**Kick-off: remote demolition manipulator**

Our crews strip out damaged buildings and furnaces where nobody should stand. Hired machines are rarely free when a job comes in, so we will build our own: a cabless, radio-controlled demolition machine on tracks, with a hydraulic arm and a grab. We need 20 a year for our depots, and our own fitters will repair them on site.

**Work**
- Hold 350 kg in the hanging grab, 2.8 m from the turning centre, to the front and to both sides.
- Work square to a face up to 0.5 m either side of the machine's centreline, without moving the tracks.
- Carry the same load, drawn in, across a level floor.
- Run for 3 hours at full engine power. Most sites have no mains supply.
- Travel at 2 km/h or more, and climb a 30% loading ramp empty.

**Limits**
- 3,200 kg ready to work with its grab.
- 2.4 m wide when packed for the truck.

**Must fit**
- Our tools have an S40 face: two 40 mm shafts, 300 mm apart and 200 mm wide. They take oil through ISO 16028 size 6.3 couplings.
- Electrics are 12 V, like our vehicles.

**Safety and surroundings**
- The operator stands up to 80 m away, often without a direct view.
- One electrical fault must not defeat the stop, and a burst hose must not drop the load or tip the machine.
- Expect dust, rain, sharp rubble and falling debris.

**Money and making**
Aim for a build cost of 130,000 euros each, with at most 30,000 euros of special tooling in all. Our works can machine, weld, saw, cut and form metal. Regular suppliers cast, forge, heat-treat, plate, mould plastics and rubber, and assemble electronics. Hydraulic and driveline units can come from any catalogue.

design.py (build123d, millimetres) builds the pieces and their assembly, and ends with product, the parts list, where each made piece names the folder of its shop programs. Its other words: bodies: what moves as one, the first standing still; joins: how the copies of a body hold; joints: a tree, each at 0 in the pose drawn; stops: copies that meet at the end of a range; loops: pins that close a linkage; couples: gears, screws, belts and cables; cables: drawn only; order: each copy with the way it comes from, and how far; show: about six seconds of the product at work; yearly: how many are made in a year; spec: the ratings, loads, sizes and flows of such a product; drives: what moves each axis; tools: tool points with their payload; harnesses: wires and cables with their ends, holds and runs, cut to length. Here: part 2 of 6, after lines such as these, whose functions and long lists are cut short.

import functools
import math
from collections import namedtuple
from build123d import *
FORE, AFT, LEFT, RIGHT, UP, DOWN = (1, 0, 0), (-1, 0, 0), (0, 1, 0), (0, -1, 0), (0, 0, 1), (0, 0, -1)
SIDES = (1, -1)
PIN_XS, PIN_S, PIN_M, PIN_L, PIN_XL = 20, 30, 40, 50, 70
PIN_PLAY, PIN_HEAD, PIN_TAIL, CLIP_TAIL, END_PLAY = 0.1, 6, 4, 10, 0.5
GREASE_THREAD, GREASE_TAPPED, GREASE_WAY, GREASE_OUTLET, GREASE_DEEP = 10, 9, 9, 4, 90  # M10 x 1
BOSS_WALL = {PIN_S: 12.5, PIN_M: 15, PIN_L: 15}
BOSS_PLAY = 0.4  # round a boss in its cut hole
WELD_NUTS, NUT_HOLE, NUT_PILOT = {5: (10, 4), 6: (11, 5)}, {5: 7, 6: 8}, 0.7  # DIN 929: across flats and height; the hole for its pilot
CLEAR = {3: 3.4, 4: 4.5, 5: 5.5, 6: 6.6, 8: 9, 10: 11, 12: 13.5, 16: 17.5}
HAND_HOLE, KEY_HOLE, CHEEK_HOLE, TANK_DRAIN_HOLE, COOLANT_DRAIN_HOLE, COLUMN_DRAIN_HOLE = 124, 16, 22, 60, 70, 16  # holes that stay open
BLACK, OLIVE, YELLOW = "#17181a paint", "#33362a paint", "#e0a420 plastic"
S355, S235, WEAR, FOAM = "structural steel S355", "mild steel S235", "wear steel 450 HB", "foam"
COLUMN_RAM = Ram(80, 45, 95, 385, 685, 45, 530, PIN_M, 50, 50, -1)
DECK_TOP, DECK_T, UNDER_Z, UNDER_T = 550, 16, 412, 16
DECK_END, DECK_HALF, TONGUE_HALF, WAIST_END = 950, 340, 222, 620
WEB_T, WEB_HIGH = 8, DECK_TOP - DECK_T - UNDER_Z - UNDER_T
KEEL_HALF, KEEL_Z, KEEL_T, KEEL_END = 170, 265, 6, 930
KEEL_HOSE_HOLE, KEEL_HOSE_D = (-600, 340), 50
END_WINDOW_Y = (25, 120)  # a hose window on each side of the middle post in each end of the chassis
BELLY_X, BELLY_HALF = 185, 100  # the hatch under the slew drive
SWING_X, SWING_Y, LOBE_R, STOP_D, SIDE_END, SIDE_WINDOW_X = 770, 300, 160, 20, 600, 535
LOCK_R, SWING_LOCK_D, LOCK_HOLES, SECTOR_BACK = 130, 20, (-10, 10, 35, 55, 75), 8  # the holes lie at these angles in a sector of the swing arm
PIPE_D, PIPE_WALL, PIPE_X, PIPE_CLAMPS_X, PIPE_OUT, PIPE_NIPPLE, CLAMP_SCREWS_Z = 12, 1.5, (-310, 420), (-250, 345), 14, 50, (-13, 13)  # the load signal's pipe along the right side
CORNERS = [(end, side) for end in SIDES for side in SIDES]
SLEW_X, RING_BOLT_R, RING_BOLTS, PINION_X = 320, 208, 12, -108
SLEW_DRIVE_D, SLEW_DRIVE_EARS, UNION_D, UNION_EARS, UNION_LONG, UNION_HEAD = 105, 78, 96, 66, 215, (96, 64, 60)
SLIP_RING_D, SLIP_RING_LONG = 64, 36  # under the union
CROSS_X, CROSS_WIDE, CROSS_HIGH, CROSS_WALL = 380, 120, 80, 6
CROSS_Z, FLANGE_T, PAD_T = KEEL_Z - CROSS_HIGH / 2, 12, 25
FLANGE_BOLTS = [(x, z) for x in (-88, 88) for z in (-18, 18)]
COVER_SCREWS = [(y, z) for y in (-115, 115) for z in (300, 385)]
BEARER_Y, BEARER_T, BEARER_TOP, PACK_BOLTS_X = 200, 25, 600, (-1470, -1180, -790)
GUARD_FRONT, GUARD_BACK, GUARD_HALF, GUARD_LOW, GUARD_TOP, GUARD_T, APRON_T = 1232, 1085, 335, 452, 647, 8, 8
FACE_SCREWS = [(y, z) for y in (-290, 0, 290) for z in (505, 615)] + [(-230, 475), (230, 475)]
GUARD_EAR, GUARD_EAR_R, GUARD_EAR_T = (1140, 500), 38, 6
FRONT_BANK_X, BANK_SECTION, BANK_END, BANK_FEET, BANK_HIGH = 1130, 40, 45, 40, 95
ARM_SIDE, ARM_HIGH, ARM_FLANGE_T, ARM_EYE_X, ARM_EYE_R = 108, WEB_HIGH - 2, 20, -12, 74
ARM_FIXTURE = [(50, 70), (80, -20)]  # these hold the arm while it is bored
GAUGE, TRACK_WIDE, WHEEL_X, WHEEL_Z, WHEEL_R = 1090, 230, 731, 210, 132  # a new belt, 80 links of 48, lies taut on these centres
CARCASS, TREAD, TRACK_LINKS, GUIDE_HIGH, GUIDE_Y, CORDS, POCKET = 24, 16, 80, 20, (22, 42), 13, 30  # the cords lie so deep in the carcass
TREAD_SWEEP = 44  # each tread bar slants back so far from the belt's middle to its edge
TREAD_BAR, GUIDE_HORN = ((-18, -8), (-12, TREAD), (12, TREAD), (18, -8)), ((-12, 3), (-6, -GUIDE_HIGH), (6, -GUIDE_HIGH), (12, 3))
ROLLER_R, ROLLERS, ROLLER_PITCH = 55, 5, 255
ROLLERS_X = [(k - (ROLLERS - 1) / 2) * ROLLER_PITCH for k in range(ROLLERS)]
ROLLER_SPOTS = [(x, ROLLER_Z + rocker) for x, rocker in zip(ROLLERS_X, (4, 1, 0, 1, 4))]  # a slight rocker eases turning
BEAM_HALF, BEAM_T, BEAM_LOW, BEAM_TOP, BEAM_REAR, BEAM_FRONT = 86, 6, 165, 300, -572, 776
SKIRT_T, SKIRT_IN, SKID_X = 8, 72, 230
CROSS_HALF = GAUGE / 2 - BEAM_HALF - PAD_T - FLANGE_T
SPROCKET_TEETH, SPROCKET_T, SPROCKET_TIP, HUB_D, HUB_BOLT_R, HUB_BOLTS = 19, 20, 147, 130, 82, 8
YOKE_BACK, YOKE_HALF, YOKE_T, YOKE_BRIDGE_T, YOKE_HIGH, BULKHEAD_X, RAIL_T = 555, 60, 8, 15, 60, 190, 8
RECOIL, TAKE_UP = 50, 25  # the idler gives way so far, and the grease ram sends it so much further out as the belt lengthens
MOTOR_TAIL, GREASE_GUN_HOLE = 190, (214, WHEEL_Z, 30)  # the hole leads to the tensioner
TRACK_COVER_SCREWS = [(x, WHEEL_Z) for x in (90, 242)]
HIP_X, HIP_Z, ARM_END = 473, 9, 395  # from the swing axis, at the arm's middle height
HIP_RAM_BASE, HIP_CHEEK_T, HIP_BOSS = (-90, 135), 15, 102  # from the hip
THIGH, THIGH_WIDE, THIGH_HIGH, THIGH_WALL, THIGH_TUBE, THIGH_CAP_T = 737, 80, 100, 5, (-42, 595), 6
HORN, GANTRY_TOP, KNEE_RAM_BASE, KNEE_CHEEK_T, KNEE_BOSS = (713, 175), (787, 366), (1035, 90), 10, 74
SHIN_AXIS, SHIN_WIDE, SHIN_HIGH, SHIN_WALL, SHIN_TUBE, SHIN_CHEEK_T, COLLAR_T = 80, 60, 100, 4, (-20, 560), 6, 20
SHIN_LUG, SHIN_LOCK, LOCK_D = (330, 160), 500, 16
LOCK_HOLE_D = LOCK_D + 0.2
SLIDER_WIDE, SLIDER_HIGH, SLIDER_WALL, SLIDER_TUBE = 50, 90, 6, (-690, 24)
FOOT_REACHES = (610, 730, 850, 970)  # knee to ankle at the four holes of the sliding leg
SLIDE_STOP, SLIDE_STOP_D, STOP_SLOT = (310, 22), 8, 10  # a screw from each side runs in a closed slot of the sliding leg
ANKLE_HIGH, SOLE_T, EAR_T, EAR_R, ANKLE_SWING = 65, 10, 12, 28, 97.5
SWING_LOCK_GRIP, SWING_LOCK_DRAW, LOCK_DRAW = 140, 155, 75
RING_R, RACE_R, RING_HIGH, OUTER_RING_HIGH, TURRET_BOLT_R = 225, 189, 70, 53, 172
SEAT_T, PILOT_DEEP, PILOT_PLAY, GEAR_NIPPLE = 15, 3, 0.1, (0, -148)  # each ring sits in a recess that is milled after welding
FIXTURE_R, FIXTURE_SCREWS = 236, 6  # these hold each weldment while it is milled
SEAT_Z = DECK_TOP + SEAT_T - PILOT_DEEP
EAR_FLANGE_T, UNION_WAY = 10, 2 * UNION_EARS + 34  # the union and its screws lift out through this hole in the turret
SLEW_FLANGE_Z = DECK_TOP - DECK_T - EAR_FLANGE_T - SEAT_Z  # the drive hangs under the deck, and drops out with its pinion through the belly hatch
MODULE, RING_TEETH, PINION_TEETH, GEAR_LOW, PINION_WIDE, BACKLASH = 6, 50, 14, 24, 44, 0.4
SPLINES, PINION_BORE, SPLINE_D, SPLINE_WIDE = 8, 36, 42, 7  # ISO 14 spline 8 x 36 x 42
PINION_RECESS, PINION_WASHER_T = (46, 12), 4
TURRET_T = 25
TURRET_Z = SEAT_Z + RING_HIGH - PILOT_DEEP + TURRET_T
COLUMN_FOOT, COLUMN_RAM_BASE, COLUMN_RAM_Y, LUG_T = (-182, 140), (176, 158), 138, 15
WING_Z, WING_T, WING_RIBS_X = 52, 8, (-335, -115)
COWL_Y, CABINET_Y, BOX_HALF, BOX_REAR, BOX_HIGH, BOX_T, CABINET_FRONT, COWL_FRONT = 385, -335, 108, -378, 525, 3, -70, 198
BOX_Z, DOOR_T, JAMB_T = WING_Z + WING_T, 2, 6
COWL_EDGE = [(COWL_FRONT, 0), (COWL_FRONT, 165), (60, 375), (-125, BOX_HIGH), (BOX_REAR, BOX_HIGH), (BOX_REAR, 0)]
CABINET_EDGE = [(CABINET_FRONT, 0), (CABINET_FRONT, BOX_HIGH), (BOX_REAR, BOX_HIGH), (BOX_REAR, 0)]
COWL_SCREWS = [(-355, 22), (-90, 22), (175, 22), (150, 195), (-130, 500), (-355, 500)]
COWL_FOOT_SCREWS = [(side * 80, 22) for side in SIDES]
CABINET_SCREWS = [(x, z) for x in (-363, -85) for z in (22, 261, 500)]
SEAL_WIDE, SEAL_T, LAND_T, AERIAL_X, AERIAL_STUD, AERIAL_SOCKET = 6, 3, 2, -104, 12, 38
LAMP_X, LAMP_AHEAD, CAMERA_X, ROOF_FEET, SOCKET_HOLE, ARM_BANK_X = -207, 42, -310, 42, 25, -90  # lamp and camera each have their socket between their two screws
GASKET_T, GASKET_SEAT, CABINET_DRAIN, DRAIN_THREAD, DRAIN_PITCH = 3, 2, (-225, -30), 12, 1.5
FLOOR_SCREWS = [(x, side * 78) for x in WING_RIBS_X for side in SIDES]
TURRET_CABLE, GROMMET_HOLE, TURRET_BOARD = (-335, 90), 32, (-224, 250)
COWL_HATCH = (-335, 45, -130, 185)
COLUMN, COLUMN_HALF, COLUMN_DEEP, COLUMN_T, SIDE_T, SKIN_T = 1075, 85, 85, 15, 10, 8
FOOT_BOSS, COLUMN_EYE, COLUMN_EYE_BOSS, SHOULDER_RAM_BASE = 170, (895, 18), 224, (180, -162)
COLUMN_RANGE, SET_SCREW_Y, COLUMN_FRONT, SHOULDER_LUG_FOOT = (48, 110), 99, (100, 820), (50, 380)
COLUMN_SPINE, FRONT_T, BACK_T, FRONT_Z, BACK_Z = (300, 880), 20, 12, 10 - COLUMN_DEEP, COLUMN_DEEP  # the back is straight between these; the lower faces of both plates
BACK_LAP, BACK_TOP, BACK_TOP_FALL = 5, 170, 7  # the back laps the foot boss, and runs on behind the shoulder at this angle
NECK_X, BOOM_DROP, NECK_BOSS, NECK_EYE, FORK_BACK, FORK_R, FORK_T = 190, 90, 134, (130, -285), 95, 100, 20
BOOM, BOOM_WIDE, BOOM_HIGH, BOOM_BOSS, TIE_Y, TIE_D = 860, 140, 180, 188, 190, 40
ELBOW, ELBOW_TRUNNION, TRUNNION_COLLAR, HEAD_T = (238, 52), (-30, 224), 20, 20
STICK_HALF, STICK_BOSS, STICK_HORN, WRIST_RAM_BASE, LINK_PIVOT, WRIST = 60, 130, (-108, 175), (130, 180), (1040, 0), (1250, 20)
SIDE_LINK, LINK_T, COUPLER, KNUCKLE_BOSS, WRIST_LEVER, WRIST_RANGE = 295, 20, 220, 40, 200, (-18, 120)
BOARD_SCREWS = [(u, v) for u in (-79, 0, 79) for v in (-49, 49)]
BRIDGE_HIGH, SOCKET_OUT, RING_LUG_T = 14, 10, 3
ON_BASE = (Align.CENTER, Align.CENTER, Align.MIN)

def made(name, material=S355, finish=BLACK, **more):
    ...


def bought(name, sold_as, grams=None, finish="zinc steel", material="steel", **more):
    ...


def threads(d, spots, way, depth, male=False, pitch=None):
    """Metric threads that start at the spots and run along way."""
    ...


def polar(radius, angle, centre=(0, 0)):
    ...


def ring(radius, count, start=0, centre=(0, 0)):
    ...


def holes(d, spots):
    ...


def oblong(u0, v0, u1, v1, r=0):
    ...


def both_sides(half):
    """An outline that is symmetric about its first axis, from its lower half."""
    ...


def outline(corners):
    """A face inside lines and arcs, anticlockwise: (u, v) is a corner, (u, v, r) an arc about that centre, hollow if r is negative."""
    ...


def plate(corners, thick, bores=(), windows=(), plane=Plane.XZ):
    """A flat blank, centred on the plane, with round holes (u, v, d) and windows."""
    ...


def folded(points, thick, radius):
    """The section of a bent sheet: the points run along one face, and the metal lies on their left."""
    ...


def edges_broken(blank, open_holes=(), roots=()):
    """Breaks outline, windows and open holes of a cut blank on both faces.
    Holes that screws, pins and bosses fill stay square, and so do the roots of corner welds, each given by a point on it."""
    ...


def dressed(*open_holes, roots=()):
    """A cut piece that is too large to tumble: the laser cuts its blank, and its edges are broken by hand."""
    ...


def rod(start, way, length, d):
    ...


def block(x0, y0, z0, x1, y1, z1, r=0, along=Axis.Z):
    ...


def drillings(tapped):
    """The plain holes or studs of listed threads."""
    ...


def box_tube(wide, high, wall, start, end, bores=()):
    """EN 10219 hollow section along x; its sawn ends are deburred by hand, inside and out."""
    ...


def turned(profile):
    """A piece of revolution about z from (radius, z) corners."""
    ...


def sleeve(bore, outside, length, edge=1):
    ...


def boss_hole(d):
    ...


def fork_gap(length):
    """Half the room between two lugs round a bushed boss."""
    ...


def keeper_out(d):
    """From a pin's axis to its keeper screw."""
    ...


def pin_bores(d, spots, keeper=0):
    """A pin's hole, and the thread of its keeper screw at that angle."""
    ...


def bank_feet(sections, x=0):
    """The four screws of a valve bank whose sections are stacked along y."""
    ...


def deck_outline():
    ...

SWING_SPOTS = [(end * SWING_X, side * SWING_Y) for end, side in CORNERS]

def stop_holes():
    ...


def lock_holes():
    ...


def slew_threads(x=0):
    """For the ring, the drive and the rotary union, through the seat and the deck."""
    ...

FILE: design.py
@made("Deck plate")
@dressed()
def make_deck_plate():
    bores = pin_bores(PIN_XL, SWING_SPOTS[:2]) + holes(PIN_XL, SWING_SPOTS[2:]) + stop_holes() + lock_holes() + slew_threads(SLEW_X)
    under_seat = [(SLEW_X + PINION_X, 0, SLEW_DRIVE_D / 2 + 2), (SLEW_X, 0, UNION_D / 2 + 2)]
    return plate(deck_outline(), DECK_T, bores, [under_seat, oblong(-730, -135, -500, 135, 30)], Plane.XY)  # hose way


FIXTURE_SPOTS = ring(FIXTURE_R, FIXTURE_SCREWS, 30)


def slew_seat_blank():
    with BuildPart() as blank:
        Cylinder(FIXTURE_R + 12, SEAT_T, align=ON_BASE)
        bores = slew_threads() + holes(CLEAR[6], FIXTURE_SPOTS) + [(0, 0, UNION_D + 0.4), (PINION_X, 0, SLEW_DRIVE_D + PILOT_PLAY)]
        add([rod((x, y, 0), UP, SEAT_T, d) for x, y, d in bores], mode=Mode.SUBTRACT)
    return blank.part


@made("Slew seat")
def make_slew_seat():
    """The ring's recess and the drive's pilot are milled in one set-up, which holds the gears' centres."""
    with BuildPart() as seat:
        add(edges_broken(slew_seat_blank()))
        add(rod((0, 0, SEAT_T), DOWN, PILOT_DEEP, 2 * RING_R + PILOT_PLAY), mode=Mode.SUBTRACT)
    return seat.part


@made("Under plate")
@dressed()
def make_under_plate():
    bores = holes(PIN_XL, SWING_SPOTS[:2]) + pin_bores(PIN_XL, SWING_SPOTS[2:]) + stop_holes() + lock_holes()
    return plate(deck_outline(), UNDER_T, bores, [oblong(-740, -120, -150, 120, 50), oblong(-50, -120, 740, 120, 50)], Plane.XY)


@made("Chassis web")
def make_chassis_web():
    return plate(oblong(-KEEL_END, -WEB_HIGH / 2, KEEL_END, WEB_HIGH / 2), WEB_T, [(SIDE_WINDOW_X + 20, 0, 30)])


@made("Chassis side")
@dressed()
def make_chassis_side():
    windows = [oblong(end * SIDE_WINDOW_X - 40, -24, end * SIDE_WINDOW_X + 40, 24, 22) for end in SIDES]
    return plate(oblong(-SIDE_END, -WEB_HIGH / 2, SIDE_END, WEB_HIGH / 2), WEB_T, holes(6, [(x, z) for x in PIPE_CLAMPS_X for z in CLAMP_SCREWS_Z]), windows)


@made("Signal pipe", S235, "zinc steel")
def make_signal_pipe():
    with BuildPart() as pipe:
        Cylinder(PIPE_D / 2, PIPE_X[1] - PIPE_X[0], align=ON_BASE)
        Hole(PIPE_D / 2 - PIPE_WALL)
    return pipe.part


@bought("Pipe clamp", f"pipe clamp DIN 3015 light series for {PIPE_D} mm, two halves", 14, "white plastic", "PP")
def make_pipe_clamp():
    with BuildPart() as clamp:
        add(block(-15, -2 * PIPE_OUT, -20, 15, 0, 20, 4, Axis.Y))
        add([rod((-15, -PIPE_OUT, 0), FORE, 30, PIPE_D), *[cross_bore(0, CLEAR[6], z) for z in CLAMP_SCREWS_Z]], mode=Mode.SUBTRACT)
    return clamp.part


@bought("Pipe union", f"cutting-ring union ISO 8434-1 {PIPE_D}L, with hose nipple", 110)
def make_pipe_union():
    with BuildPart() as union:
        with BuildSketch(Plane.XY.offset(-16), Plane.XY.offset(8)):
            RegularPolygon(10.5, 6, major_radius=False)
        extrude(amount=16)
        add(rod((0, 0, 0), UP, PIPE_NIPPLE, 16))
        add([rod((0, 0, 0), DOWN, 16, PIPE_D), rod((0, 0, 0), UP, PIPE_NIPPLE, 5)], mode=Mode.SUBTRACT)
    return union.part


@made("Chassis end")
@dressed()
def make_chassis_end():
    """The post between its windows keeps the chassis square when the legs twist it."""
    inner, outer = END_WINDOW_Y
    windows = [oblong(left, -32, right, 36, 25) for left, right in ((-outer, -inner), (inner, outer))]
    return plate(oblong(-KEEL_HALF - 10, -WEB_HIGH / 2, KEEL_HALF + 10, WEB_HIGH / 2), WEB_T, windows=windows, plane=Plane.YZ)


BELLY_SCREWS = [(BELLY_X + end * (BELLY_HALF - 10), side * (BELLY_HALF + 15)) for end, side in CORNERS]


@made("Keel")
@dressed()
def make_keel():
    with BuildPart() as keel:
        with BuildSketch(Plane.YZ):
            add(folded([(-KEEL_HALF, UNDER_Z), (-KEEL_HALF, KEEL_Z), (KEEL_HALF, KEEL_Z), (KEEL_HALF, UNDER_Z)], KEEL_T, 14))
        extrude(amount=KEEL_END, both=True)
        add(rod(xz(KEEL_HOSE_HOLE, -KEEL_HALF), LEFT, 2 * KEEL_HALF, KEEL_HOSE_D), mode=Mode.SUBTRACT)
        add(block(BELLY_X - BELLY_HALF, -BELLY_HALF, KEEL_Z, BELLY_X + BELLY_HALF, BELLY_HALF, KEEL_Z + KEEL_T, 30), mode=Mode.SUBTRACT)
        add([rod((x, y, KEEL_Z), UP, KEEL_T, 6) for x, y in BELLY_SCREWS], mode=Mode.SUBTRACT)
    return keel.part


@made("Belly hatch", S235)
def make_belly_hatch():
    long, wide = BELLY_HALF + 15, BELLY_HALF + 30
    return plate(oblong(BELLY_X - long, -wide, BELLY_X + long, wide, 15), 4, holes(CLEAR[6], BELLY_SCREWS), plane=Plane.XY)


@made("Keel end")
@dressed()
def make_keel_end():
    return plate(oblong(-KEEL_HALF - 10, KEEL_Z - 10, KEEL_HALF + 10, UNDER_Z), WEB_T, holes(8, COVER_SCREWS), [oblong(-90, 295, 90, 390, 20)], Plane.YZ)


@made("Keel cover", S235)
@dressed()
def make_keel_cover():
    return plate(oblong(-160, 272, 160, 404, 8), 3, holes(CLEAR[8], COVER_SCREWS), plane=Plane.YZ)


@made("Cross tube")
def make_cross_tube():
    return box_tube(CROSS_WIDE, CROSS_HIGH, CROSS_WALL, -CROSS_HALF, CROSS_HALF)


@made("Cross flange")
def make_cross_flange():
    return plate(oblong(-112, -50, 112, 50, 10), FLANGE_T, holes(CLEAR[12], FLANGE_BOLTS) + [(0, 0, 40)])


@made("Swing stop")
def make_swing_stop():
    with BuildPart() as stop:
        Cylinder(STOP_D / 2, DECK_TOP - UNDER_Z)
    return stop.part


@made("Pack bearer")
@dressed()
def make_pack_bearer():
    """Carries the power pack, and rises to a horn that guards its front."""
    corners = [(-1520, BEARER_TOP), (-1520, 555), (-DECK_END - 2, 490), (-DECK_END - 2, DECK_TOP), (-305, DECK_TOP), (-408, 745), (-522, 800), (-522, BEARER_TOP)]
    with BuildPart() as bearer:
        add(plate(corners, BEARER_T, windows=[oblong(-505, 580, -440, 635, 15)]))
        add([rod((x, 0, BEARER_TOP), DOWN, 30, 12) for x in PACK_BOLTS_X], mode=Mode.SUBTRACT)
    return bearer.part


@made("Front apron")
@dressed()
def make_front_apron():
    corners = both_sides([(KEEL_END + WEB_T, -KEEL_HALF), (GUARD_BACK, GUARD_T - GUARD_HALF), (GUARD_FRONT - GUARD_T - 14, GUARD_T + 14 - GUARD_HALF, 14)])
    return plate(corners, APRON_T, holes(8, bank_feet(4, FRONT_BANK_X)), plane=Plane.XY)


@made("Front guard")
@dressed()
def make_front_guard():
    with BuildPart() as guard:
        with BuildSketch(Plane.XY.offset(GUARD_LOW - 12)):
            add(folded([(GUARD_BACK, -GUARD_HALF), (GUARD_FRONT, -GUARD_HALF), (GUARD_FRONT, GUARD_HALF), (GUARD_BACK, GUARD_HALF)], GUARD_T, 14))
        extrude(amount=GUARD_TOP - GUARD_LOW + 12)
        add([rod((GUARD_FRONT, y, z), AFT, GUARD_T, 8) for y, z in FACE_SCREWS], mode=Mode.SUBTRACT)
        add(rod(xz(GUARD_EAR, -GUARD_HALF), LEFT, 2 * GUARD_HALF, 16), mode=Mode.SUBTRACT)
    return guard.part


@made("Guard ear")
def make_guard_ear():
    """Doubles the guard's side round an M16 fixing point."""
    (x, z), front = GUARD_EAR, GUARD_FRONT - 30
    return plate([(x, z, GUARD_EAR_R), (front, z - GUARD_EAR_R), (front, z + GUARD_EAR_R)], GUARD_EAR_T, [(x, z, 16)])


@made("Face plate", S235, OLIVE)
@dressed()
def make_face_plate():
    return plate(oblong(15 - GUARD_HALF, GUARD_LOW, GUARD_HALF - 15, GUARD_TOP - 5, 6), 3, holes(CLEAR[8], FACE_SCREWS), plane=Plane.YZ)


# ======================================================================== Track units
def belt_line(out):
    """The belt's inner face, moved outward."""
    return outline([(x, z, ROLLER_R + out) for x, z in ROLLER_SPOTS] + [(WHEEL_X, WHEEL_Z, WHEEL_R + out), (-WHEEL_X, WHEEL_Z, WHEEL_R + out)])


def belt_links(phase, corners):
    """One face at every link, from (along the belt, out from its inner face) corners. A steel core lies at the belt's rear end."""
    cords = belt_line(CORDS).outer_wire()
    rear = cords.param_at_point((-WHEEL_X - WHEEL_R - CORDS, WHEEL_Z))
    stations = [(cords @ f, cords % f) for f in ((rear + (k + phase) / TRACK_LINKS) % 1 for k in range(TRACK_LINKS))]
    return [Face(Wire.make_polygon([at + run * u + run.cross(Vector(UP)) * (v - CORDS) for u, v in corners])) for at, run in stations]


def tread_bar(at, run, side):
    root = [at + run * (u + TREAD_SWEEP / 2) + run.cross(Vector(UP)) * v for u, v in TREAD_BAR]
    return Solid.extrude(Face(Wire.make_polygon([(p.X, 0, p.Y) for p in root])), (-run.X * TREAD_SWEEP, side * TRACK_WIDE / 2, -run.Y * TREAD_SWEEP))


@bought("Track belt", f"steel-corded rubber track belt {TRACK_WIDE} x 48 x {TRACK_LINKS}, with forged cores", 66000, "black rubber", "rubber NR")
def make_track_belt():
    rim, deep = belt_line(CARCASS).outer_wire(), SPROCKET_TIP - WHEEL_R
    stations = [(rim @ (k / TRACK_LINKS / 2), rim % (k / TRACK_LINKS / 2)) for k in range(2 * TRACK_LINKS)]
    with BuildPart() as belt:
        with BuildSketch(Plane.XZ):
            add(belt_line(CARCASS))
            add(belt_line(0), mode=Mode.SUBTRACT)
        extrude(amount=TRACK_WIDE / 2, both=True)
        for side, row in zip(SIDES, (stations[::2], stations[1::2])):  # two staggered rows of tread bars make a chevron
            add([tread_bar(at, run, side) for at, run in row])
            with BuildSketch(Plane.XZ.offset(side * GUIDE_Y[0])):  # two guide horns on each core
                add(belt_links(0, GUIDE_HORN))
            extrude(amount=side * (GUIDE_Y[1] - GUIDE_Y[0]))
        with BuildSketch(Plane.XZ):  # between the cores, the pockets for the sprocket's teeth
            add(belt_links(0.5, [c[:2] for c in oblong(-POCKET / 2, -3, POCKET / 2, deep)]))
        extrude(amount=SPROCKET_T / 2 + 2, both=True, mode=Mode.SUBTRACT)
    return belt.part


@made("Track beam")
@dressed()
def make_track_beam():
    with BuildPart() as beam:
        with BuildSketch(Plane.YZ.offset(BEAM_REAR)):
            add(folded([(BEAM_HALF, BEAM_LOW), (BEAM_HALF, BEAM_TOP), (-BEAM_HALF, BEAM_TOP), (-BEAM_HALF, BEAM_LOW)], BEAM_T, 18))
        extrude(amount=BEAM_FRONT - BEAM_REAR)
        add(block(WHEEL_X - WHEEL_R - RECOIL, -28, BEAM_LOW, BEAM_FRONT + 20, 28, BEAM_TOP + 1, 10), mode=Mode.SUBTRACT)  # the idler stands through here
        add([cross_bore(x, d, z) for x, z, d in [GREASE_GUN_HOLE] + holes(CLEAR[6], TRACK_COVER_SCREWS)], mode=Mode.SUBTRACT)
    return beam.part


@made("Track skirt")
@dressed()
def make_track_skirt():
    corners = [(-535, 100, 32), (535, 100, 32), (567, 270), (-567, 270)]
    mud_slots = [oblong(x + ROLLER_PITCH / 2 - 35, 85, x + ROLLER_PITCH / 2 + 35, 110, 6) for x in ROLLERS_X[:-1]]
    return plate(corners, SKIRT_T, holes(CLEAR[16], ROLLER_SPOTS) + holes(6, TRACK_COVER_SCREWS) + [GREASE_GUN_HOLE], mud_slots)


@made("Track cover", S235)
def make_track_cover():
    (rear, z), (front, _) = TRACK_COVER_SCREWS
    return plate(oblong(rear - 12, z - 32, front + 12, z + 32, 12), 3, holes(CLEAR[6], TRACK_COVER_SCREWS))


@made("Track bulkhead")
def make_track_bulkhead():
    return plate(oblong(-SKIRT_IN, -45, SKIRT_IN, 45), 15, [(0, 0, CLEAR[16])], plane=Plane.YZ)


@made("Track pad")
def make_track_pad():
    return plate(oblong(-112, -40, 112, 40, 10), PAD_T, holes(12, FLANGE_BOLTS))


@made("Track skid")
def make_track_skid():
    """Carries the belt's upper run."""
    top = WHEEL_Z + WHEEL_R - BEAM_TOP
    return plate([(-100, 0), (100, 0), (45, top - 30, 30), (-45, top - 30, 30)], 20)


@made("Motor plate")
@dressed()
def make_motor_plate():
    """Runs on along the beam as its rear pad, so that the belt's pull goes into the cross tube."""
    x, z = WHEEL_X - CROSS_X, CROSS_Z - WHEEL_Z
    bores = [(0, 0, HUB_D + 0.4)] + holes(CLEAR[10], ring(HUB_BOLT_R, HUB_BOLTS)) + holes(12, [(x + u, z + v) for u, v in FLANGE_BOLTS])
    return plate([(0, 0, 108), (x - 88, -38), (x + 112, -38), (x + 112, 60), (x - 88, 60)], PAD_T, bores)


@made("Idler rail")
def make_idler_rail():
    wall, rear, root, front = BEAM_HALF - BEAM_T, YOKE_BACK - RECOIL, YOKE_BACK + YOKE_BRIDGE_T, BEAM_FRONT - 8
    return plate([(rear, 48), (front, 48), (front, wall), (root, wall), (root, SKIRT_IN), (rear, SKIRT_IN)], RAIL_T, plane=Plane.XY)


@made("Idler guide")
def make_idler_guide():
    """Holds the yoke sideways."""
    return plate(oblong(YOKE_BACK + YOKE_BRIDGE_T, YOKE_HALF + END_PLAY, BEAM_FRONT - 8, BEAM_HALF - BEAM_T), RAIL_T, plane=Plane.XY)


@made("Yoke bridge")
def make_yoke_bridge():
    return plate(oblong(-YOKE_HALF, -YOKE_HIGH / 2, YOKE_HALF, YOKE_HIGH / 2), YOKE_BRIDGE_T, [(0, 0, CLEAR[16])], plane=Plane.YZ)


@made("Yoke arm")
def make_yoke_arm():
    root = YOKE_BACK + YOKE_BRIDGE_T
    return plate([(root, -YOKE_HIGH / 2), (WHEEL_X, 0, YOKE_HIGH / 2), (root, YOKE_HIGH / 2)], YOKE_T, [(WHEEL_X, 0, CLEAR[16])])


def axle_threads(half):
    return threads(16, [(0, 0, half)], DOWN, 28) + threads(16, [(0, 0, -half)], UP, 28)


def axle(half):
    with BuildPart() as shaft:
        Cylinder(17.5, 2 * half)
        Cylinder(22, 20)  # thrust collar
        add(drillings(axle_threads(half)), mode=Mode.SUBTRACT)
    return shaft.part


def wheel_shell(half):
    """A wheel on an axle with a thrust collar, from one half of its outer profile."""
    half = half + [(17.55, half[-1][1]), (17.55, 10.1), (22.2, 10.1)]
    return turned(half + [(r, -z) for r, z in reversed(half)])


IDLER, ROLLER = "track idler 264 x 40, sealed, with axle", "track roller 110 x 136, sealed, with axle"


@bought("Idler axle", IDLER, 900, threads=axle_threads(YOKE_HALF - YOKE_T))
def make_idler_axle():
    return axle(YOKE_HALF - YOKE_T)


@bought("Idler wheel", IDLER, 14500, BLACK)
def make_idler_wheel():
    return wheel_shell([(WHEEL_R, 20), (110, 20), (100, 9), (50, 9), (40, 48)])


@bought("Roller axle", ROLLER, 1100, threads=axle_threads(SKIRT_IN))
def make_roller_axle():
    return axle(SKIRT_IN)


@bought("Roller wheel", ROLLER, 4800, BLACK)
def make_roller_wheel():
    return wheel_shell([(31, 44), (ROLLER_R, 45), (ROLLER_R, 68)])


TENSIONER = f"track tensioner, grease ram with {TAKE_UP} mm of take-up and preloaded recoil pack, 18 to 28 kN over {RECOIL} mm"
TENSIONER_LONG, TENSIONER_GLAND = YOKE_BACK - BULKHEAD_X - 7.5, 220
TENSIONER_PISTON = (TENSIONER_GLAND - TAKE_UP - 20, TENSIONER_GLAND - TAKE_UP)
TENSIONER_THREADS = threads(16, [(0, 0, 0)], UP, 30) + threads(16, [(0, 0, TENSIONER_LONG)], DOWN, 30)


@bought("Track tensioner", TENSIONER, 8100, BLACK, threads=TENSIONER_THREADS[:1])
def make_track_tensioner():
    with BuildPart() as unit:
        add(turned([(0, 0), (44, 0), (44, 12), (40, 12), (40, 230), (44, 230), (44, 242), (28, 242), (28, 300), (18.05, 300), (18.05, TENSIONER_GLAND),
                    (30, TENSIONER_GLAND), (30, TENSIONER_PISTON[0] - RECOIL), (0, TENSIONER_PISTON[0] - RECOIL)]))
        add(rod((0, 0, GREASE_GUN_HOLE[0] + TENSIONER_LONG - YOKE_BACK), FORE, 58, 8))  # grease valve
        add(drillings(TENSIONER_THREADS[:1]), mode=Mode.SUBTRACT)
    return unit.part


@bought("Tensioner ram", TENSIONER, 1400, "chrome", threads=TENSIONER_THREADS[1:])
def make_tensioner_ram():
    back, front = TENSIONER_PISTON
    with BuildPart() as ram:
        add(turned([(0, back), (29.95, back), (29.95, front), (18, front), (18, TENSIONER_LONG), (0, TENSIONER_LONG)]))
        add(drillings(TENSIONER_THREADS[1:]), mode=Mode.SUBTRACT)
    return ram.part


TRAVEL = "travel drive: axial piston motor 18 cm3, planetary gearbox 45:1, spring brake, face seals, 2400 N m"
TRAVEL_FIXED = threads(10, [(u, v, -BEAM_HALF) for u, v in ring(HUB_BOLT_R, HUB_BOLTS)], UP, 20)
TRAVEL_HUB = threads(10, [(u, v, -SPROCKET_T / 2) for u, v in ring(HUB_BOLT_R, HUB_BOLTS)], DOWN, 18)


@bought("Travel motor", TRAVEL, 22000, BLACK, threads=TRAVEL_FIXED)
def make_travel_motor():
    with BuildPart() as motor:
        add(turned([(0, -MOTOR_TAIL), (58, -MOTOR_TAIL), (HUB_D / 2, 7 - MOTOR_TAIL), (HUB_D / 2, -BEAM_HALF), (98, -BEAM_HALF), (98, -66), (72, -66), (72, -41),
                    (40, -41), (40, 20), (48, 20), (48, 50), (0, 50)]))
        add(drillings(TRAVEL_FIXED), mode=Mode.SUBTRACT)
    return motor.part


@bought("Travel hub", TRAVEL, 14000, BLACK, threads=TRAVEL_HUB)
def make_travel_hub():
    with BuildPart() as hub:
        add(turned([(0, 50.2), (48.2, 50.2), (48.2, 19.8), (40.05, 19.8), (40.05, -40), (72, -40), (72, -28), (98, -28), (98, -SPROCKET_T / 2), (HUB_D / 2, -SPROCKET_T / 2),
                    (HUB_D / 2, 70), (58, 72), (58, 92), (52, 98), (0, 98)]))
        add(drillings(TRAVEL_HUB), mode=Mode.SUBTRACT)
    return hub.part


@made("Sprocket", WEAR)
def make_sprocket():
    pitch = 360 / SPROCKET_TEETH
    teeth = [c for k in range(SPROCKET_TEETH) for c in ((*polar(SPROCKET_TIP - 6, k * pitch), 6), (*polar(WHEEL_R + 9, (k + 0.5) * pitch), -13))]
    return plate(teeth, SPROCKET_T, [(0, 0, HUB_D + 0.4)] + holes(CLEAR[10], ring(HUB_BOLT_R, HUB_BOLTS)), plane=Plane.XY)


# ======================================================================== Legs
def cross_bore(x, d, z=0):
    return rod((x, -200, z), LEFT, 400, d)


@made("Swing flange")
@dressed()
def make_swing_flange():
    """The arm swings only by hand and unloaded, so it sits straight on its greased pin. Its sector lies toward the machine's middle."""
    half, rim = ARM_SIDE / 2, LOBE_R - 2
    sector = [(rim + 4, half + 15, -15), (0, 0, rim), (SECTOR_BACK + 10, rim - 10, 10), (SECTOR_BACK - 15, 90, -15)]
    corners = [(ARM_EYE_X, 0, ARM_EYE_R), (88, -half - 15, -15), (ARM_END, -half), (ARM_END, half), *sector]
    index = holes(SWING_LOCK_D + 0.5, [polar(LOCK_R, a) for a in LOCK_HOLES])
    return plate(corners, ARM_FLANGE_T, [(0, 0, PIN_XL)] + index + holes(CLEAR[6], ARM_FIXTURE), plane=Plane.XY)


@made("Swing web")
@dressed()
def make_swing_web():
    half = ARM_HIGH / 2 - ARM_FLANGE_T
    return plate(oblong(-60, -half, ARM_END, half), WEB_T)


@made("Hip cheek")
def make_hip_cheek():
    corners = [(-210, -55), (-60, -55), (0, -8, 45), (*HIP_RAM_BASE, 45), (-200, 97, -60), (-210, 37)]
    return plate(corners, HIP_CHEEK_T, pin_bores(PIN_S, [(0, 0)], 270) + pin_bores(PIN_M, [HIP_RAM_BASE], 180), [oblong(-76, -28, -56, 30, 8)])


@made("Thigh tube")
def make_thigh_tube():
    return box_tube(THIGH_WIDE, THIGH_HIGH, THIGH_WALL, *THIGH_TUBE, [cross_bore(0, boss_hole(PIN_S))])


@made("Thigh cap")
def make_thigh_cap():
    """Keeps the tube's knee end square when the foot is pushed sideways. It covers half of the wall, and the weld the rest."""
    half_wide, half_high = (THIGH_WIDE - THIGH_WALL) / 2, (THIGH_HIGH - THIGH_WALL) / 2
    return plate(oblong(-half_wide, -half_high, half_wide, half_high, 1.5 * THIGH_WALL), THIGH_CAP_T, plane=Plane.YZ)


@made("Knee cheek")
@dressed(CHEEK_HOLE)
def make_knee_cheek():
    """Horn for the lift cylinder, knee fork, and the gantry that the knee cylinder hangs in."""
    corners = [(350, 0, 33), (500, -240, -200), (THIGH, -20, 75), (860, -20), (*KNEE_RAM_BASE, 40), (*GANTRY_TOP, 32), (668, 185), (400, 340, -300)]
    window = [(775, 140, 10), (872, 135, 10), (787, 285, 8)]
    bores = pin_bores(PIN_S, [(THIGH, 0), KNEE_RAM_BASE], 270) + pin_bores(PIN_M, [HORN])
    return plate(corners, KNEE_CHEEK_T, bores + holes(CHEEK_HOLE, [polar(72, a, (THIGH, 0)) for a in (180, 235)] + [(965, 75)]), [window])


@made("Shin tube")
def make_shin_tube():
    return box_tube(SHIN_WIDE, SHIN_HIGH, SHIN_WALL, *SHIN_TUBE, [cross_bore(SHIN_LOCK, LOCK_HOLE_D), cross_bore(SLIDE_STOP[0], SLIDE_STOP_D, SLIDE_STOP[1])])


@made("Shin cheek")
@dressed()
def make_shin_cheek():
    corners = [(0, 0, 46), (435, SHIN_AXIS, 36), (*SHIN_LUG, 30), (292, 122), (0, 100, 18)]
    return plate(corners, SHIN_CHEEK_T, [(0, 0, boss_hole(PIN_S)), (SLIDE_STOP[0], SHIN_AXIS + SLIDE_STOP[1], SLIDE_STOP_D)] + pin_bores(PIN_S, [SHIN_LUG]))

@made("Shin collar")
def make_shin_collar():
    """Keeps the tube's mouth from spreading."""
    outside, inside = [oblong(-SHIN_WIDE / 2 - out, -SHIN_HIGH / 2 - out, SHIN_WIDE / 2 + out, SHIN_HIGH / 2 + out, 2 * SHIN_WALL + out) for out in (10, BOSS_PLAY / 2)]
    return plate(outside, COLLAR_T, windows=[inside], plane=Plane.YZ)


STOP_SLOT_X = (SLIDE_STOP[0] - FOOT_REACHES[-1] - SLIDE_STOP_D / 2, SLIDE_STOP[0] - FOOT_REACHES[0] + SLIDE_STOP_D / 2)


@made("Sliding leg")
def make_sliding_leg():
    """At each end of its slot, a lock hole lines up."""
    bores = [cross_bore(0, PIN_XS)] + [cross_bore(SHIN_LOCK - reach, LOCK_HOLE_D) for reach in FOOT_REACHES]
    with BuildPart() as leg:
        add(box_tube(SLIDER_WIDE, SLIDER_HIGH, SLIDER_WALL, *SLIDER_TUBE, bores))
        with BuildSketch(Plane.XZ), Locations((sum(STOP_SLOT_X) / 2, SLIDE_STOP[1])):
            SlotOverall(STOP_SLOT_X[1] - STOP_SLOT_X[0], STOP_SLOT)
        extrude(amount=SLIDER_WIDE, both=True, mode=Mode.SUBTRACT)
    return leg.part


@made("Foot sole")
def make_foot_sole():
    return plate(oblong(-72, -55, 72, 55, 15), SOLE_T, plane=Plane.XY)


@made("Foot ear")
def make_foot_ear():
    return plate([(-58, SOLE_T - ANKLE_HIGH), (58, SOLE_T - ANKLE_HIGH), (0, 0, EAR_R)], EAR_T, pin_bores(PIN_XS, [(0, 0)], 270))


def detent_pin(d, grip):
    r, tip = d / 2, -grip - 12
    return turned([(0, tip), (r - 2, tip), (r, tip + 4), (r, 0), (r + 4, 0), (r + 4, 3), (7, 5), (7, 12), (15, 15), (15, 20), (0, 20)])


@bought("Leg lock pin", f"detent pin {LOCK_D} x {SHIN_WIDE} with button head, hardened stainless", 150, "stainless steel", "stainless steel 420")
def make_leg_lock_pin():
    return detent_pin(LOCK_D, SHIN_WIDE)


@bought("Swing lock pin", f"detent pin {SWING_LOCK_D} x {SWING_LOCK_GRIP} with button head, hardened stainless", 430, "stainless steel", "stainless steel 420")
def make_swing_lock_pin():
    return detent_pin(SWING_LOCK_D, SWING_LOCK_GRIP)


# ======================================================================== Slew and turret
def gear_outline(teeth, root, tip, thinner):
    """Involute teeth of 20 degrees between two radii, the first on the x axis."""
    pitch = MODULE * teeth / 2
    base = pitch * math.cos(math.radians(20))

    def involute(r):
        roll = math.acos(min(base / r, 1))
        return math.degrees(math.tan(roll) - roll)

    def flank(r, k, side):
        return polar(r, 360 * k / teeth + side * (90 / teeth - math.degrees(thinner / 2 / pitch) + involute(pitch) - involute(r)))

    low, edges = max(root, base), []
    for k in range(teeth):
        for side in SIDES:
            edges.append(Edge.make_spline([Vector(flank(low + (tip - low) * f, k, side)) for f in (0, 0.1, 0.3, 0.6, 1)]))
            if root < low:
                edges.append(Edge.make_line(flank(root, k, side), flank(low, k, side)))
        edges.append(Edge.make_three_point_arc(flank(tip, k, -1), polar(tip, 360 * k / teeth), flank(tip, k, 1)))
        edges.append(Edge.make_three_point_arc(flank(root, k, 1), polar(root, 360 * (k + 0.5) / teeth), flank(root, k + 1, -1)))
    return Face(Wire(edges))


SLEW_RING = f"four-point ball slewing ring {2 * RING_R} x {RING_HIGH}, sealed, internal gear m{MODULE} z{RING_TEETH}"
RING_THREADS = threads(16, [(x, y, RING_HIGH) for x, y in ring(TURRET_BOLT_R, RING_BOLTS, 15)], DOWN, 32)
BALL_RACE = [(0, 26), (-7, 33), (0, 40)]
RACE_NIPPLE = threads(GREASE_THREAD, [(0, -RING_R, 33)], LEFT, GREASE_TAPPED, pitch=1)


@bought("Slew outer ring", SLEW_RING, 19500, BLACK, threads=RACE_NIPPLE)
def make_slew_outer_ring():
    with BuildPart() as outer:
        add(turned([(RACE_R + 0.05, 0), (RING_R, 0), (RING_R, OUTER_RING_HIGH), (RACE_R + 0.05, OUTER_RING_HIGH)] + [(RACE_R + 0.05 + r, z) for r, z in reversed(BALL_RACE)]))
        add([rod((x, y, 0), UP, RING_HIGH, CLEAR[16]) for x, y in ring(RING_BOLT_R, RING_BOLTS, 15)] + drillings(RACE_NIPPLE), mode=Mode.SUBTRACT)
    return outer.part


@bought("Slew gear ring", SLEW_RING, 14000, "steel", threads=RING_THREADS)
def make_slew_gear_ring():
    pitch = MODULE * RING_TEETH / 2
    with BuildPart() as inner:
        add(turned([(0, GEAR_LOW), (RACE_R, GEAR_LOW)] + [(RACE_R + r, z) for r, z in BALL_RACE] + [(RACE_R, RING_HIGH), (0, RING_HIGH)]))
        extrude(gear_outline(RING_TEETH, pitch - 0.7 * MODULE, pitch + 1.25 * MODULE, -BACKLASH), RING_HIGH, dir=UP, mode=Mode.SUBTRACT)
        add(drillings(RING_THREADS), mode=Mode.SUBTRACT)
    return inner.part


@made("Slew pinion", "case-hardening steel 16MnCr5", "blackened steel")
def make_slew_pinion():
    pitch = MODULE * PINION_TEETH / 2
    with BuildPart() as pinion:
        with BuildSketch() as teeth:
            add(gear_outline(PINION_TEETH, pitch - 1.25 * MODULE, pitch + MODULE, BACKLASH))
            fillet(teeth.vertices().filter_by(lambda corner: math.hypot(corner.X, corner.Y) < pitch - MODULE), 0.48 * MODULE)
        extrude(amount=PINION_WIDE)
        with BuildSketch():
            Circle(PINION_BORE / 2)
            with PolarLocations(0, SPLINES // 2, angular_range=180):
                Rectangle(SPLINE_D, SPLINE_WIDE)
        extrude(amount=PINION_WIDE, mode=Mode.SUBTRACT)
        add(rod((0, 0, PINION_WIDE), DOWN, PINION_RECESS[1], PINION_RECESS[0]), mode=Mode.SUBTRACT)  # the end washer and its bolt lie sunk
    return pinion.part


@bought("Pinion washer", "extra large washer ISO 7094 M12, 44 x 4", 43)
def make_pinion_washer():
    return sleeve(13.5, 44, PINION_WASHER_T, 0.2)


SLEW_DRIVE = "slew drive: orbital motor 125 cm3, planetary gearbox 6:1, splined shaft, spring brake, crossport relief valves, 1800 N m"
SLEW_SHAFT_THREAD = threads(12, [(0, 0, GEAR_LOW + PINION_WIDE - PINION_RECESS[1] - END_PLAY)], DOWN, 28)


def eared_flange(radius, ears, ear_r, screw):
    return Pos(0, 0, EAR_FLANGE_T / 2) * plate([(0, -ears, ear_r), (1, 0, radius), (0, ears, ear_r), (-1, 0, radius)], EAR_FLANGE_T, holes(CLEAR[screw], [(0, ears), (0, -ears)]), plane=Plane.XY)


@bought("Slew drive", SLEW_DRIVE, 17000, OLIVE)
def make_slew_drive():
    with BuildPart() as case:
        add(turned([(0, -250), (42, -250), (42, -150), (50, -150), (50, -100), (SLEW_DRIVE_D / 2, -100), (SLEW_DRIVE_D / 2, 0), (0, 0)]))
        add(Pos(0, 0, SLEW_FLANGE_Z) * eared_flange(SLEW_DRIVE_D / 2 + 5, SLEW_DRIVE_EARS, 18, 16))
        add([rod((0, 0, -80), UP, 100, 50.1), rod((0, 0, -80.1), UP, 30.2, 80.2)], mode=Mode.SUBTRACT)
    return case.part


@bought("Slew drive shaft", SLEW_DRIVE, 2000, "steel", threads=SLEW_SHAFT_THREAD)
def make_slew_drive_shaft():
    top = SLEW_SHAFT_THREAD[0]["from"][2]
    with BuildPart() as shaft:
        add(turned([(0, -80), (40, -80), (40, -50), (25, -50), (25, GEAR_LOW), (PINION_BORE / 2 - 0.01, GEAR_LOW), (PINION_BORE / 2 - 0.01, top), (0, top)]))
        with BuildSketch(Plane.XY.offset(GEAR_LOW)), PolarLocations(0, SPLINES // 2, angular_range=180):
            Rectangle(SPLINE_D - 0.8, SPLINE_WIDE - 0.06)
        extrude(amount=top - GEAR_LOW - 1)
        add(drillings(SLEW_SHAFT_THREAD), mode=Mode.SUBTRACT)
    return shaft.part


UNION = "rotary union 250 bar, oil ways DN19, DN25 and DN6, with 8-way slip ring 15 A"
UNION_TOP = TURRET_Z - SEAT_Z
UNION_SOCKET, SPINDLE_SOCKET = (SLIP_RING_D / 2 + SOCKET_OUT, 0, -UNION_LONG - SLIP_RING_LONG / 2), (0, -UNION_HEAD[1] / 2 - SOCKET_OUT, 36)


@bought("Union body", UNION, 9000)
def make_union_body():
    with BuildPart() as case:
        add([rod((0, 0, 0), DOWN, UNION_LONG, UNION_D), rod((0, 0, -UNION_LONG), DOWN, SLIP_RING_LONG, SLIP_RING_D), rod(UNION_SOCKET, AFT, 2 * SOCKET_OUT, 30)])
        add(eared_flange(UNION_D / 2 + 2, UNION_EARS, 14, 10))
        add([rod((0, 0, -205), UP, 220, 66.1), rod((0, 0, -205.1), UP, 10.2, 76.2)], mode=Mode.SUBTRACT)
    return case.part


@bought("Union spindle", UNION, 8500)
def make_union_spindle():
    with BuildPart() as spindle:
        add(turned([(0, -205), (38, -205), (38, -195), (33, -195), (33, 11), (43, 11), (43, UNION_TOP - 5), (0, UNION_TOP - 5)]))
        with Locations((0, 0, UNION_TOP - 5)):
            Box(*UNION_HEAD, align=ON_BASE)
        add(rod(Vector(SPINDLE_SOCKET) + (0, 0, UNION_TOP), LEFT, SOCKET_OUT, 30))
    return spindle.part


TORQUE_SCREWS = ring(UNION_WAY / 2 + 13, 4, 45)


@made("Torque plate", S235, "zinc steel")
def make_torque_plate():
    """Covers the union's way out, turns its spindle by the head, and lets it float. The notch passes the slip ring's socket."""
    long, wide = UNION_HEAD[0] / 2 + 0.2, UNION_HEAD[1] / 2 + 0.2
    notch = [(-16, -wide), (-16, -wide - SOCKET_OUT - 1), (16, -wide - SOCKET_OUT - 1), (16, -wide)]
    with BuildPart() as cover:
        with BuildSketch():
            Circle(UNION_WAY / 2 + 22)
            add(outline([(-long, -wide), *notch, (long, -wide), (long, wide), (-long, wide)]), mode=Mode.SUBTRACT)
            with Locations(*TORQUE_SCREWS):
                Circle(CLEAR[8] / 2, mode=Mode.SUBTRACT)
        extrude(amount=2, both=True)
    return cover.part


TURRET_EDGE = [(-380, -290), (30, -290), (255, -205)]


def turret_plate_blank():
    bores = [(0, 0, UNION_WAY), (*GEAR_NIPPLE, GREASE_THREAD)] + holes(CLEAR[16], ring(TURRET_BOLT_R, RING_BOLTS, 15)) + holes(8, TORQUE_SCREWS) + holes(CLEAR[6], FIXTURE_SPOTS)
    return plate(both_sides(TURRET_EDGE), TURRET_T, bores + [(RING_BOLT_R, 0, 40)], plane=Plane.XY)  # a socket reaches the outer ring's bolts through the last


@made("Turret plate")
def make_turret_plate():
    with BuildPart() as base:
        add(edges_broken(turret_plate_blank()))
        add(rod((0, 0, -TURRET_T / 2), UP, PILOT_DEEP, 2 * RACE_R + PILOT_PLAY), mode=Mode.SUBTRACT)
    return base.part


@made("Turret kerb")
@dressed()
def make_turret_kerb():
    with BuildPart() as kerb:
        with BuildSketch():
            add(folded([(45, -274), (246, -198), (246, 198), (45, 274)], 6, 14))
        extrude(amount=38)
    return kerb.part


@made("Column lug")
def make_column_lug():
    return plate([(-330, 0), (-70, 0), (*COLUMN_FOOT, 65)], LUG_T, pin_bores(PIN_L, [COLUMN_FOOT]))


@made("Turret ram lug")
def make_turret_ram_lug():
    return plate([(142, 0), (232, 0), (*COLUMN_RAM_BASE, 44)], LUG_T, pin_bores(PIN_M, [COLUMN_RAM_BASE]))


@made("Wing rib")
def make_wing_rib():
    with BuildPart() as rib:
        add(plate([(-150, 0), (-45, 0), (100, 18), (100, WING_Z), (-125, WING_Z)], 20, plane=Plane.YZ))
        add([rod((0, y, WING_Z), DOWN, 16, 8) for _, y in FLOOR_SCREWS[:2]], mode=Mode.SUBTRACT)
    return rib.part


def wing(front, bores=()):
    return plate(oblong(BOX_REAR - 8, -BOX_HALF - 12, front + 8, BOX_HALF + 12, 8), WING_T, [*bores, *holes(CLEAR[8], FLOOR_SCREWS)], plane=Plane.XY)


ARM_BANK_FEET = [(ARM_BANK_X + y, x) for x, y in bank_feet(8)]


@made("Cowl floor")
@dressed()
def make_cowl_floor():
    return wing(COWL_FRONT, holes(8, ARM_BANK_FEET))


@made("Cabinet floor")
@dressed()
def make_cabinet_floor():
    return wing(CABINET_FRONT, [(*CABINET_DRAIN, DRAIN_THREAD)])


@bought("Breather drain", "enclosure breather drain M12 x 1.5, IP66", 18, "brass", "brass", threads=threads(DRAIN_THREAD, [(0, 0, 0)], DOWN, WING_T - 1, True, DRAIN_PITCH))
def make_breather_drain():
    """Lets condensate out of the cabinet."""
    with BuildPart() as drain:
        with BuildSketch():
            RegularPolygon(8.5, 6, major_radius=False)
        extrude(amount=10)
        add(rod((0, 0, 0), DOWN, WING_T - 1, DRAIN_THREAD))
        add([rod((0, 0, 8), DOWN, 8 + WING_T, 6), cross_bore(0, 3, 5)], mode=Mode.SUBTRACT)
    return drain.part


def foot_screws(x=0, y=0):
    """Of a lamp or a camera."""
    return [(x, y + side * ROOF_FEET) for side in SIDES]


GASKET_EDGE = [(0, -ROOF_FEET, 10), (1, 0, 23), (0, ROOF_FEET, 10), (-1, 0, 23)]


def gasket_seat():
    """The recess under a foot. The foot is screwed hard on the roof, which squeezes the gasket by a third."""
    return outline([(x, y, r + 1) for x, y, r in GASKET_EDGE])


@made("Roof gasket", FOAM, "black rubber")
def make_roof_gasket():
    """Closed-cell EPDM, round the socket and both screws."""
    return plate(GASKET_EDGE, GASKET_T, [(0, 0, SOCKET_HOLE)] + holes(CLEAR[5], foot_screws()), plane=Plane.XY)


def box_shell(edge, bores=()):
    with BuildPart() as shell:
        with BuildSketch(Plane.XZ):
            add(folded(edge, BOX_T, 6))
        extrude(amount=BOX_HALF, both=True)
        add([rod((x, y, BOX_HIGH), DOWN, BOX_T, NUT_HOLE[5]) for x, y in foot_screws(LAMP_X) + foot_screws(CAMERA_X)], mode=Mode.SUBTRACT)
        add([rod((x, 0, BOX_HIGH), DOWN, BOX_T, d) for x, d in ((LAMP_X, SOCKET_HOLE), (CAMERA_X, SOCKET_HOLE), *bores)], mode=Mode.SUBTRACT)  # for their sockets
    return shell.part


def box_wall(edge, thick, bores=(), windows=(), low=0):
    return plate([(x, max(z, low)) for x, z in edge], thick, bores, windows)


@made("Cowl shell", S235)
@dressed()
def make_cowl_shell():
    with BuildPart() as shell:
        add(box_shell(COWL_EDGE))
        add([rod((COWL_FRONT, y, z), AFT, BOX_T, CLEAR[6]) for y, z in COWL_FOOT_SCREWS], mode=Mode.SUBTRACT)
    return shell.part


@made("Cowl cleat", S235)
def make_cowl_cleat():
    """The cowl's front is drawn against it."""
    return plate(oblong(10 - BOX_HALF, 0, BOX_HALF - 10, 36), JAMB_T, holes(6, COWL_FOOT_SCREWS), plane=Plane.YZ)


@made("Cowl back", S235)
@dressed()
def make_cowl_back():
    return box_wall(COWL_EDGE, JAMB_T, [(*TURRET_CABLE, GROMMET_HOLE)], [oblong(-300, 160, -20, 340, 30), oblong(25, 6, 135, 175, 20)])  # hose ways


@made("Cowl jamb", S235)
@dressed()
def make_cowl_jamb():
    window = [(-338, 55, 15), (138, 55, 15), (138, 130, 15), (15, 335, 15), (-145, 462, 15), (-338, 462, 15)]
    return box_wall(COWL_EDGE, JAMB_T, holes(6, COWL_SCREWS), [window])


COWL_HATCH_SCREWS = [c[:2] for c in oblong(*COWL_HATCH, 15)]


@made("Cowl door", S235)
@dressed()
def make_cowl_door():
    window = [(x, z, 15) for x, z, _ in oblong(*COWL_HATCH, 42)]
    return box_wall(COWL_EDGE, DOOR_T, holes(CLEAR[6], COWL_SCREWS) + holes(NUT_HOLE[6], COWL_HATCH_SCREWS), [window], low=8)


@made("Cowl hatch", S235)
def make_cowl_hatch():
    return plate(oblong(*COWL_HATCH, 5), DOOR_T, holes(CLEAR[6], COWL_HATCH_SCREWS))


@made("Cabinet shell", S235)
@dressed()
def make_cabinet_shell():
    return box_shell(CABINET_EDGE[:3], [(AERIAL_X, AERIAL_STUD + 0.5)])


@made("Cabinet rear", S235)
@dressed()
def make_cabinet_rear():
    return plate(oblong(-BOX_HALF, 0, BOX_HALF, BOX_HIGH - BOX_T), BOX_T, plane=Plane.YZ)


@made("Cabinet back", S235)
@dressed()
def make_cabinet_back():
    bores = [(*TURRET_CABLE, GROMMET_HOLE)] + holes(3, [(TURRET_BOARD[0] + u, TURRET_BOARD[1] + v) for u, v in BOARD_SCREWS]) + holes(5, RECEIVER_SCREWS)
    return box_wall(CABINET_EDGE, JAMB_T, bores)


def cabinet_window(out=0):
    return oblong(BOX_REAR + 33 - out, 40 - out, CABINET_FRONT - 33 + out, BOX_HIGH - 45 + out, 15 + out)


@made("Cabinet land", S235)
@dressed()
def make_cabinet_land():
    """The door is screwed hard against it, which squeezes the seal by a third."""
    return box_wall(CABINET_EDGE, LAND_T, holes(CLEAR[6], CABINET_SCREWS), [cabinet_window(SEAL_WIDE + 2)], low=8)


@bought("Cabinet seal", f"self-adhesive closed-cell EPDM foam seal {SEAL_WIDE} x {SEAL_T}", 4, "black rubber", "foam")
def make_cabinet_seal():
    return plate(cabinet_window(SEAL_WIDE + 1), SEAL_T, windows=[cabinet_window(1)])


@made("Cabinet jamb", S235)
@dressed()
def make_cabinet_jamb():
    return box_wall(CABINET_EDGE, JAMB_T, holes(6, CABINET_SCREWS), [cabinet_window()])


@made("Cabinet door", S235)
@dressed()
def make_cabinet_door():
    return box_wall(CABINET_EDGE, DOOR_T, holes(CLEAR[6], CABINET_SCREWS), low=8)


def bank_ports(sections):
    """The A and B nipples on top of each section."""
    return [[(x, (k - (sections - 1) / 2) * BANK_SECTION, BANK_HIGH + 20) for x in (-20, 20)] for k in range(sections)]


def bank_socket(sections):
    return 0, -(sections * BANK_SECTION + BANK_END) / 2, BANK_HIGH + 5 + SOCKET_OUT


CARRY_OVER = 3  # this place in the main bank has no spool: pressure, tank and load signal go straight on from its underside


def valve_bank(sections, plain=None):
    """Sections between an inlet and an end plate, each with its actuator behind and its spring cap in front."""
    half, spools = sections * BANK_SECTION / 2, [pair for k, pair in enumerate(bank_ports(sections)) if k != plain]
    with BuildPart() as bank:
        add(block(-45, -half, 6, 45, half, BANK_HIGH))
        for side in SIDES:
            with Locations((0, side * (half + BANK_END / 2), 0)):
                Box(104, BANK_END, BANK_HIGH + 5, align=ON_BASE)
            with Locations((0, side * (half + BANK_END + 11), 0)):
                Box(104, 22, 12, align=ON_BASE)
        add([block(-95, a[1] - 17, 20, -45, a[1] + 17, 85) for a, _ in spools])
        add([rod((45, a[1], 45), FORE, 30, 28) for a, _ in spools])
        add([rod(mouth, DOWN, 20, 18) for pair in spools for mouth in pair] + [rod(bank_socket(sections), DOWN, SOCKET_OUT, 24)])
        add([rod((x, y, 0), UP, 12, CLEAR[8]) for x, y in bank_feet(sections)], mode=Mode.SUBTRACT)
    return bank.part


def bank_name(sections):
    return f"load-sensing proportional valve bank, {sections} sections, CAN actuators 12 V, 90 l/min, relief 190 bar"


@bought("Main valve bank", bank_name(7) + ", carry-over block, inlet dump valve that opens without power", 33000, "dark grey paint", "cast iron")
def make_main_valve_bank():
    return valve_bank(8, CARRY_OVER)


@bought("Arm valve bank", bank_name(8) + ", bus terminator", 34000, "dark grey paint", "cast iron")
def make_arm_valve_bank():
    return valve_bank(8)


@bought("Leg valve bank", bank_name(4), 20000, "zinc steel", "cast iron")
def make_leg_valve_bank():
    return valve_bank(4)


# ======================================================================== Column, boom and stick
FORK_IN = fork_gap(BOOM_BOSS)
FORK_OUT = FORK_IN + FORK_T
CHEEK_Y = fork_gap(STICK_BOSS) + LUG_T / 2
CHEEK_SPAN, FORK_SPAN, COLUMN_SPAN = round(2 * CHEEK_Y + LUG_T), round(2 * FORK_OUT), round(2 * (fork_gap(FOOT_BOSS) + LUG_T))
HEAD_SPAN, LINK_SPAN = [round(2 * (fork_gap(STICK_BOSS) + thick)) for thick in (HEAD_T, LINK_T)]
KNUCKLE_Y = (STICK_BOSS - KNUCKLE_BOSS) / 2
TRUNNION_SCREWS = ring(26, 2, 90)


def strip(long, wide, thick=SKIN_T, windows=()):
    return plate(oblong(0, -wide / 2, long, wide / 2), thick, windows=windows, plane=Plane.XY)


def between(a, b):
    """The place of a strip that runs from a to b in the side view."""
    return Pos(*xz(a)) * rise(math.degrees(math.atan2(b[1] - a[1], b[0] - a[0])))


@made("Column side")
@dressed()
def make_column_side():
    corners = [(0, 0, 72), (150, -COLUMN_DEEP), (880, -COLUMN_DEEP), (COLUMN, 0, 80), *[(x, COLUMN_DEEP + 20) for x in reversed(COLUMN_SPINE)]]
    return plate(corners, COLUMN_T, [(0, 0, boss_hole(PIN_L)), (*COLUMN_EYE, boss_hole(PIN_M)), (COLUMN, 0, PIN_L)])


@made("Column front")
@dressed()
def make_column_front():
    """Notched where the shoulder cylinder's lugs pass into the column. Its top is bent in and butts on the sleeve, which closes the box against twist."""
    (foot, bend), half = COLUMN_FRONT, COLUMN_HALF - COLUMN_T
    run = Vector(COLUMN_EYE) - Vector(bend, FRONT_Z)
    aside = math.asin(FRONT_T / 2 / run.length)
    top = polar(run.length * math.cos(aside) - PIN_M / 2 - BOSS_WALL[PIN_M], math.degrees(math.atan2(run.Y, run.X) - aside), (bend, FRONT_Z))
    with BuildPart() as front:
        with BuildSketch(Plane.XZ):
            add(folded([(foot, FRONT_Z), (bend, FRONT_Z), top], FRONT_T, 50))
        extrude(amount=half, both=True)
        add([block(foot, y, FRONT_Z, SHOULDER_LUG_FOOT[1], y + LUG_T, FRONT_Z + FRONT_T) for y in (-half, half - LUG_T)], mode=Mode.SUBTRACT)
    return front.part


@made("Column back")
@dressed(COLUMN_DRAIN_HOLE)
def make_column_back():
    """Follows the sides from the foot boss to the shoulder, so that the box takes the offset boom's twist. Rain runs out beside the boss."""
    (low, high), boss_r = [(x, BACK_Z) for x in COLUMN_SPINE], PIN_L / 2 + BOSS_WALL[PIN_L]
    slope = math.degrees(math.atan2(BACK_Z, low[0]) - math.asin(boss_r / math.hypot(*low)))
    touch = polar(boss_r, 90 + slope)
    with BuildPart() as back:
        with BuildSketch(Plane.XZ):
            add(folded([polar(-BACK_LAP, slope, touch), low, high, polar(BACK_TOP, -BACK_TOP_FALL, high)], BACK_T, 30))
        extrude(amount=COLUMN_HALF - COLUMN_T, both=True)
        add(rod(xz(polar(COLUMN_DRAIN_HOLE, slope, touch)), xz(polar(1, 90 + slope)), BACK_T, COLUMN_DRAIN_HOLE), mode=Mode.SUBTRACT)
    return back.part


def keeper_collar(d, outside, length):
    with BuildPart() as collar:
        add(sleeve(d, outside, length))
        add(rod((keeper_out(d), 0, length / 2), DOWN, length, 8), mode=Mode.SUBTRACT)
    return collar.part


@made("Shoulder collar")
def make_shoulder_collar():
    return keeper_collar(PIN_L, 95, COLUMN_SPAN / 2 - COLUMN_HALF)


@made("Column sleeve")
def make_column_sleeve():
    with BuildPart() as hub:
        add(sleeve(PIN_M, PIN_M + 2 * BOSS_WALL[PIN_M], COLUMN_EYE_BOSS))
        add(rod((0, 0, SET_SCREW_Y), RIGHT, PIN_M, 10), mode=Mode.SUBTRACT)
    return hub.part


@bought("Set screw", "ISO4026 M10x16")
def make_set_screw():
    return turned([(0, -16), (3.5, -16), (5, -14.5), (5, 0), (2.5, 0), (2.5, -5), (0, -5)])


AXLE_HALF = COLUMN_RAM_Y + COLUMN_RAM.rod_eye / 2 + 1
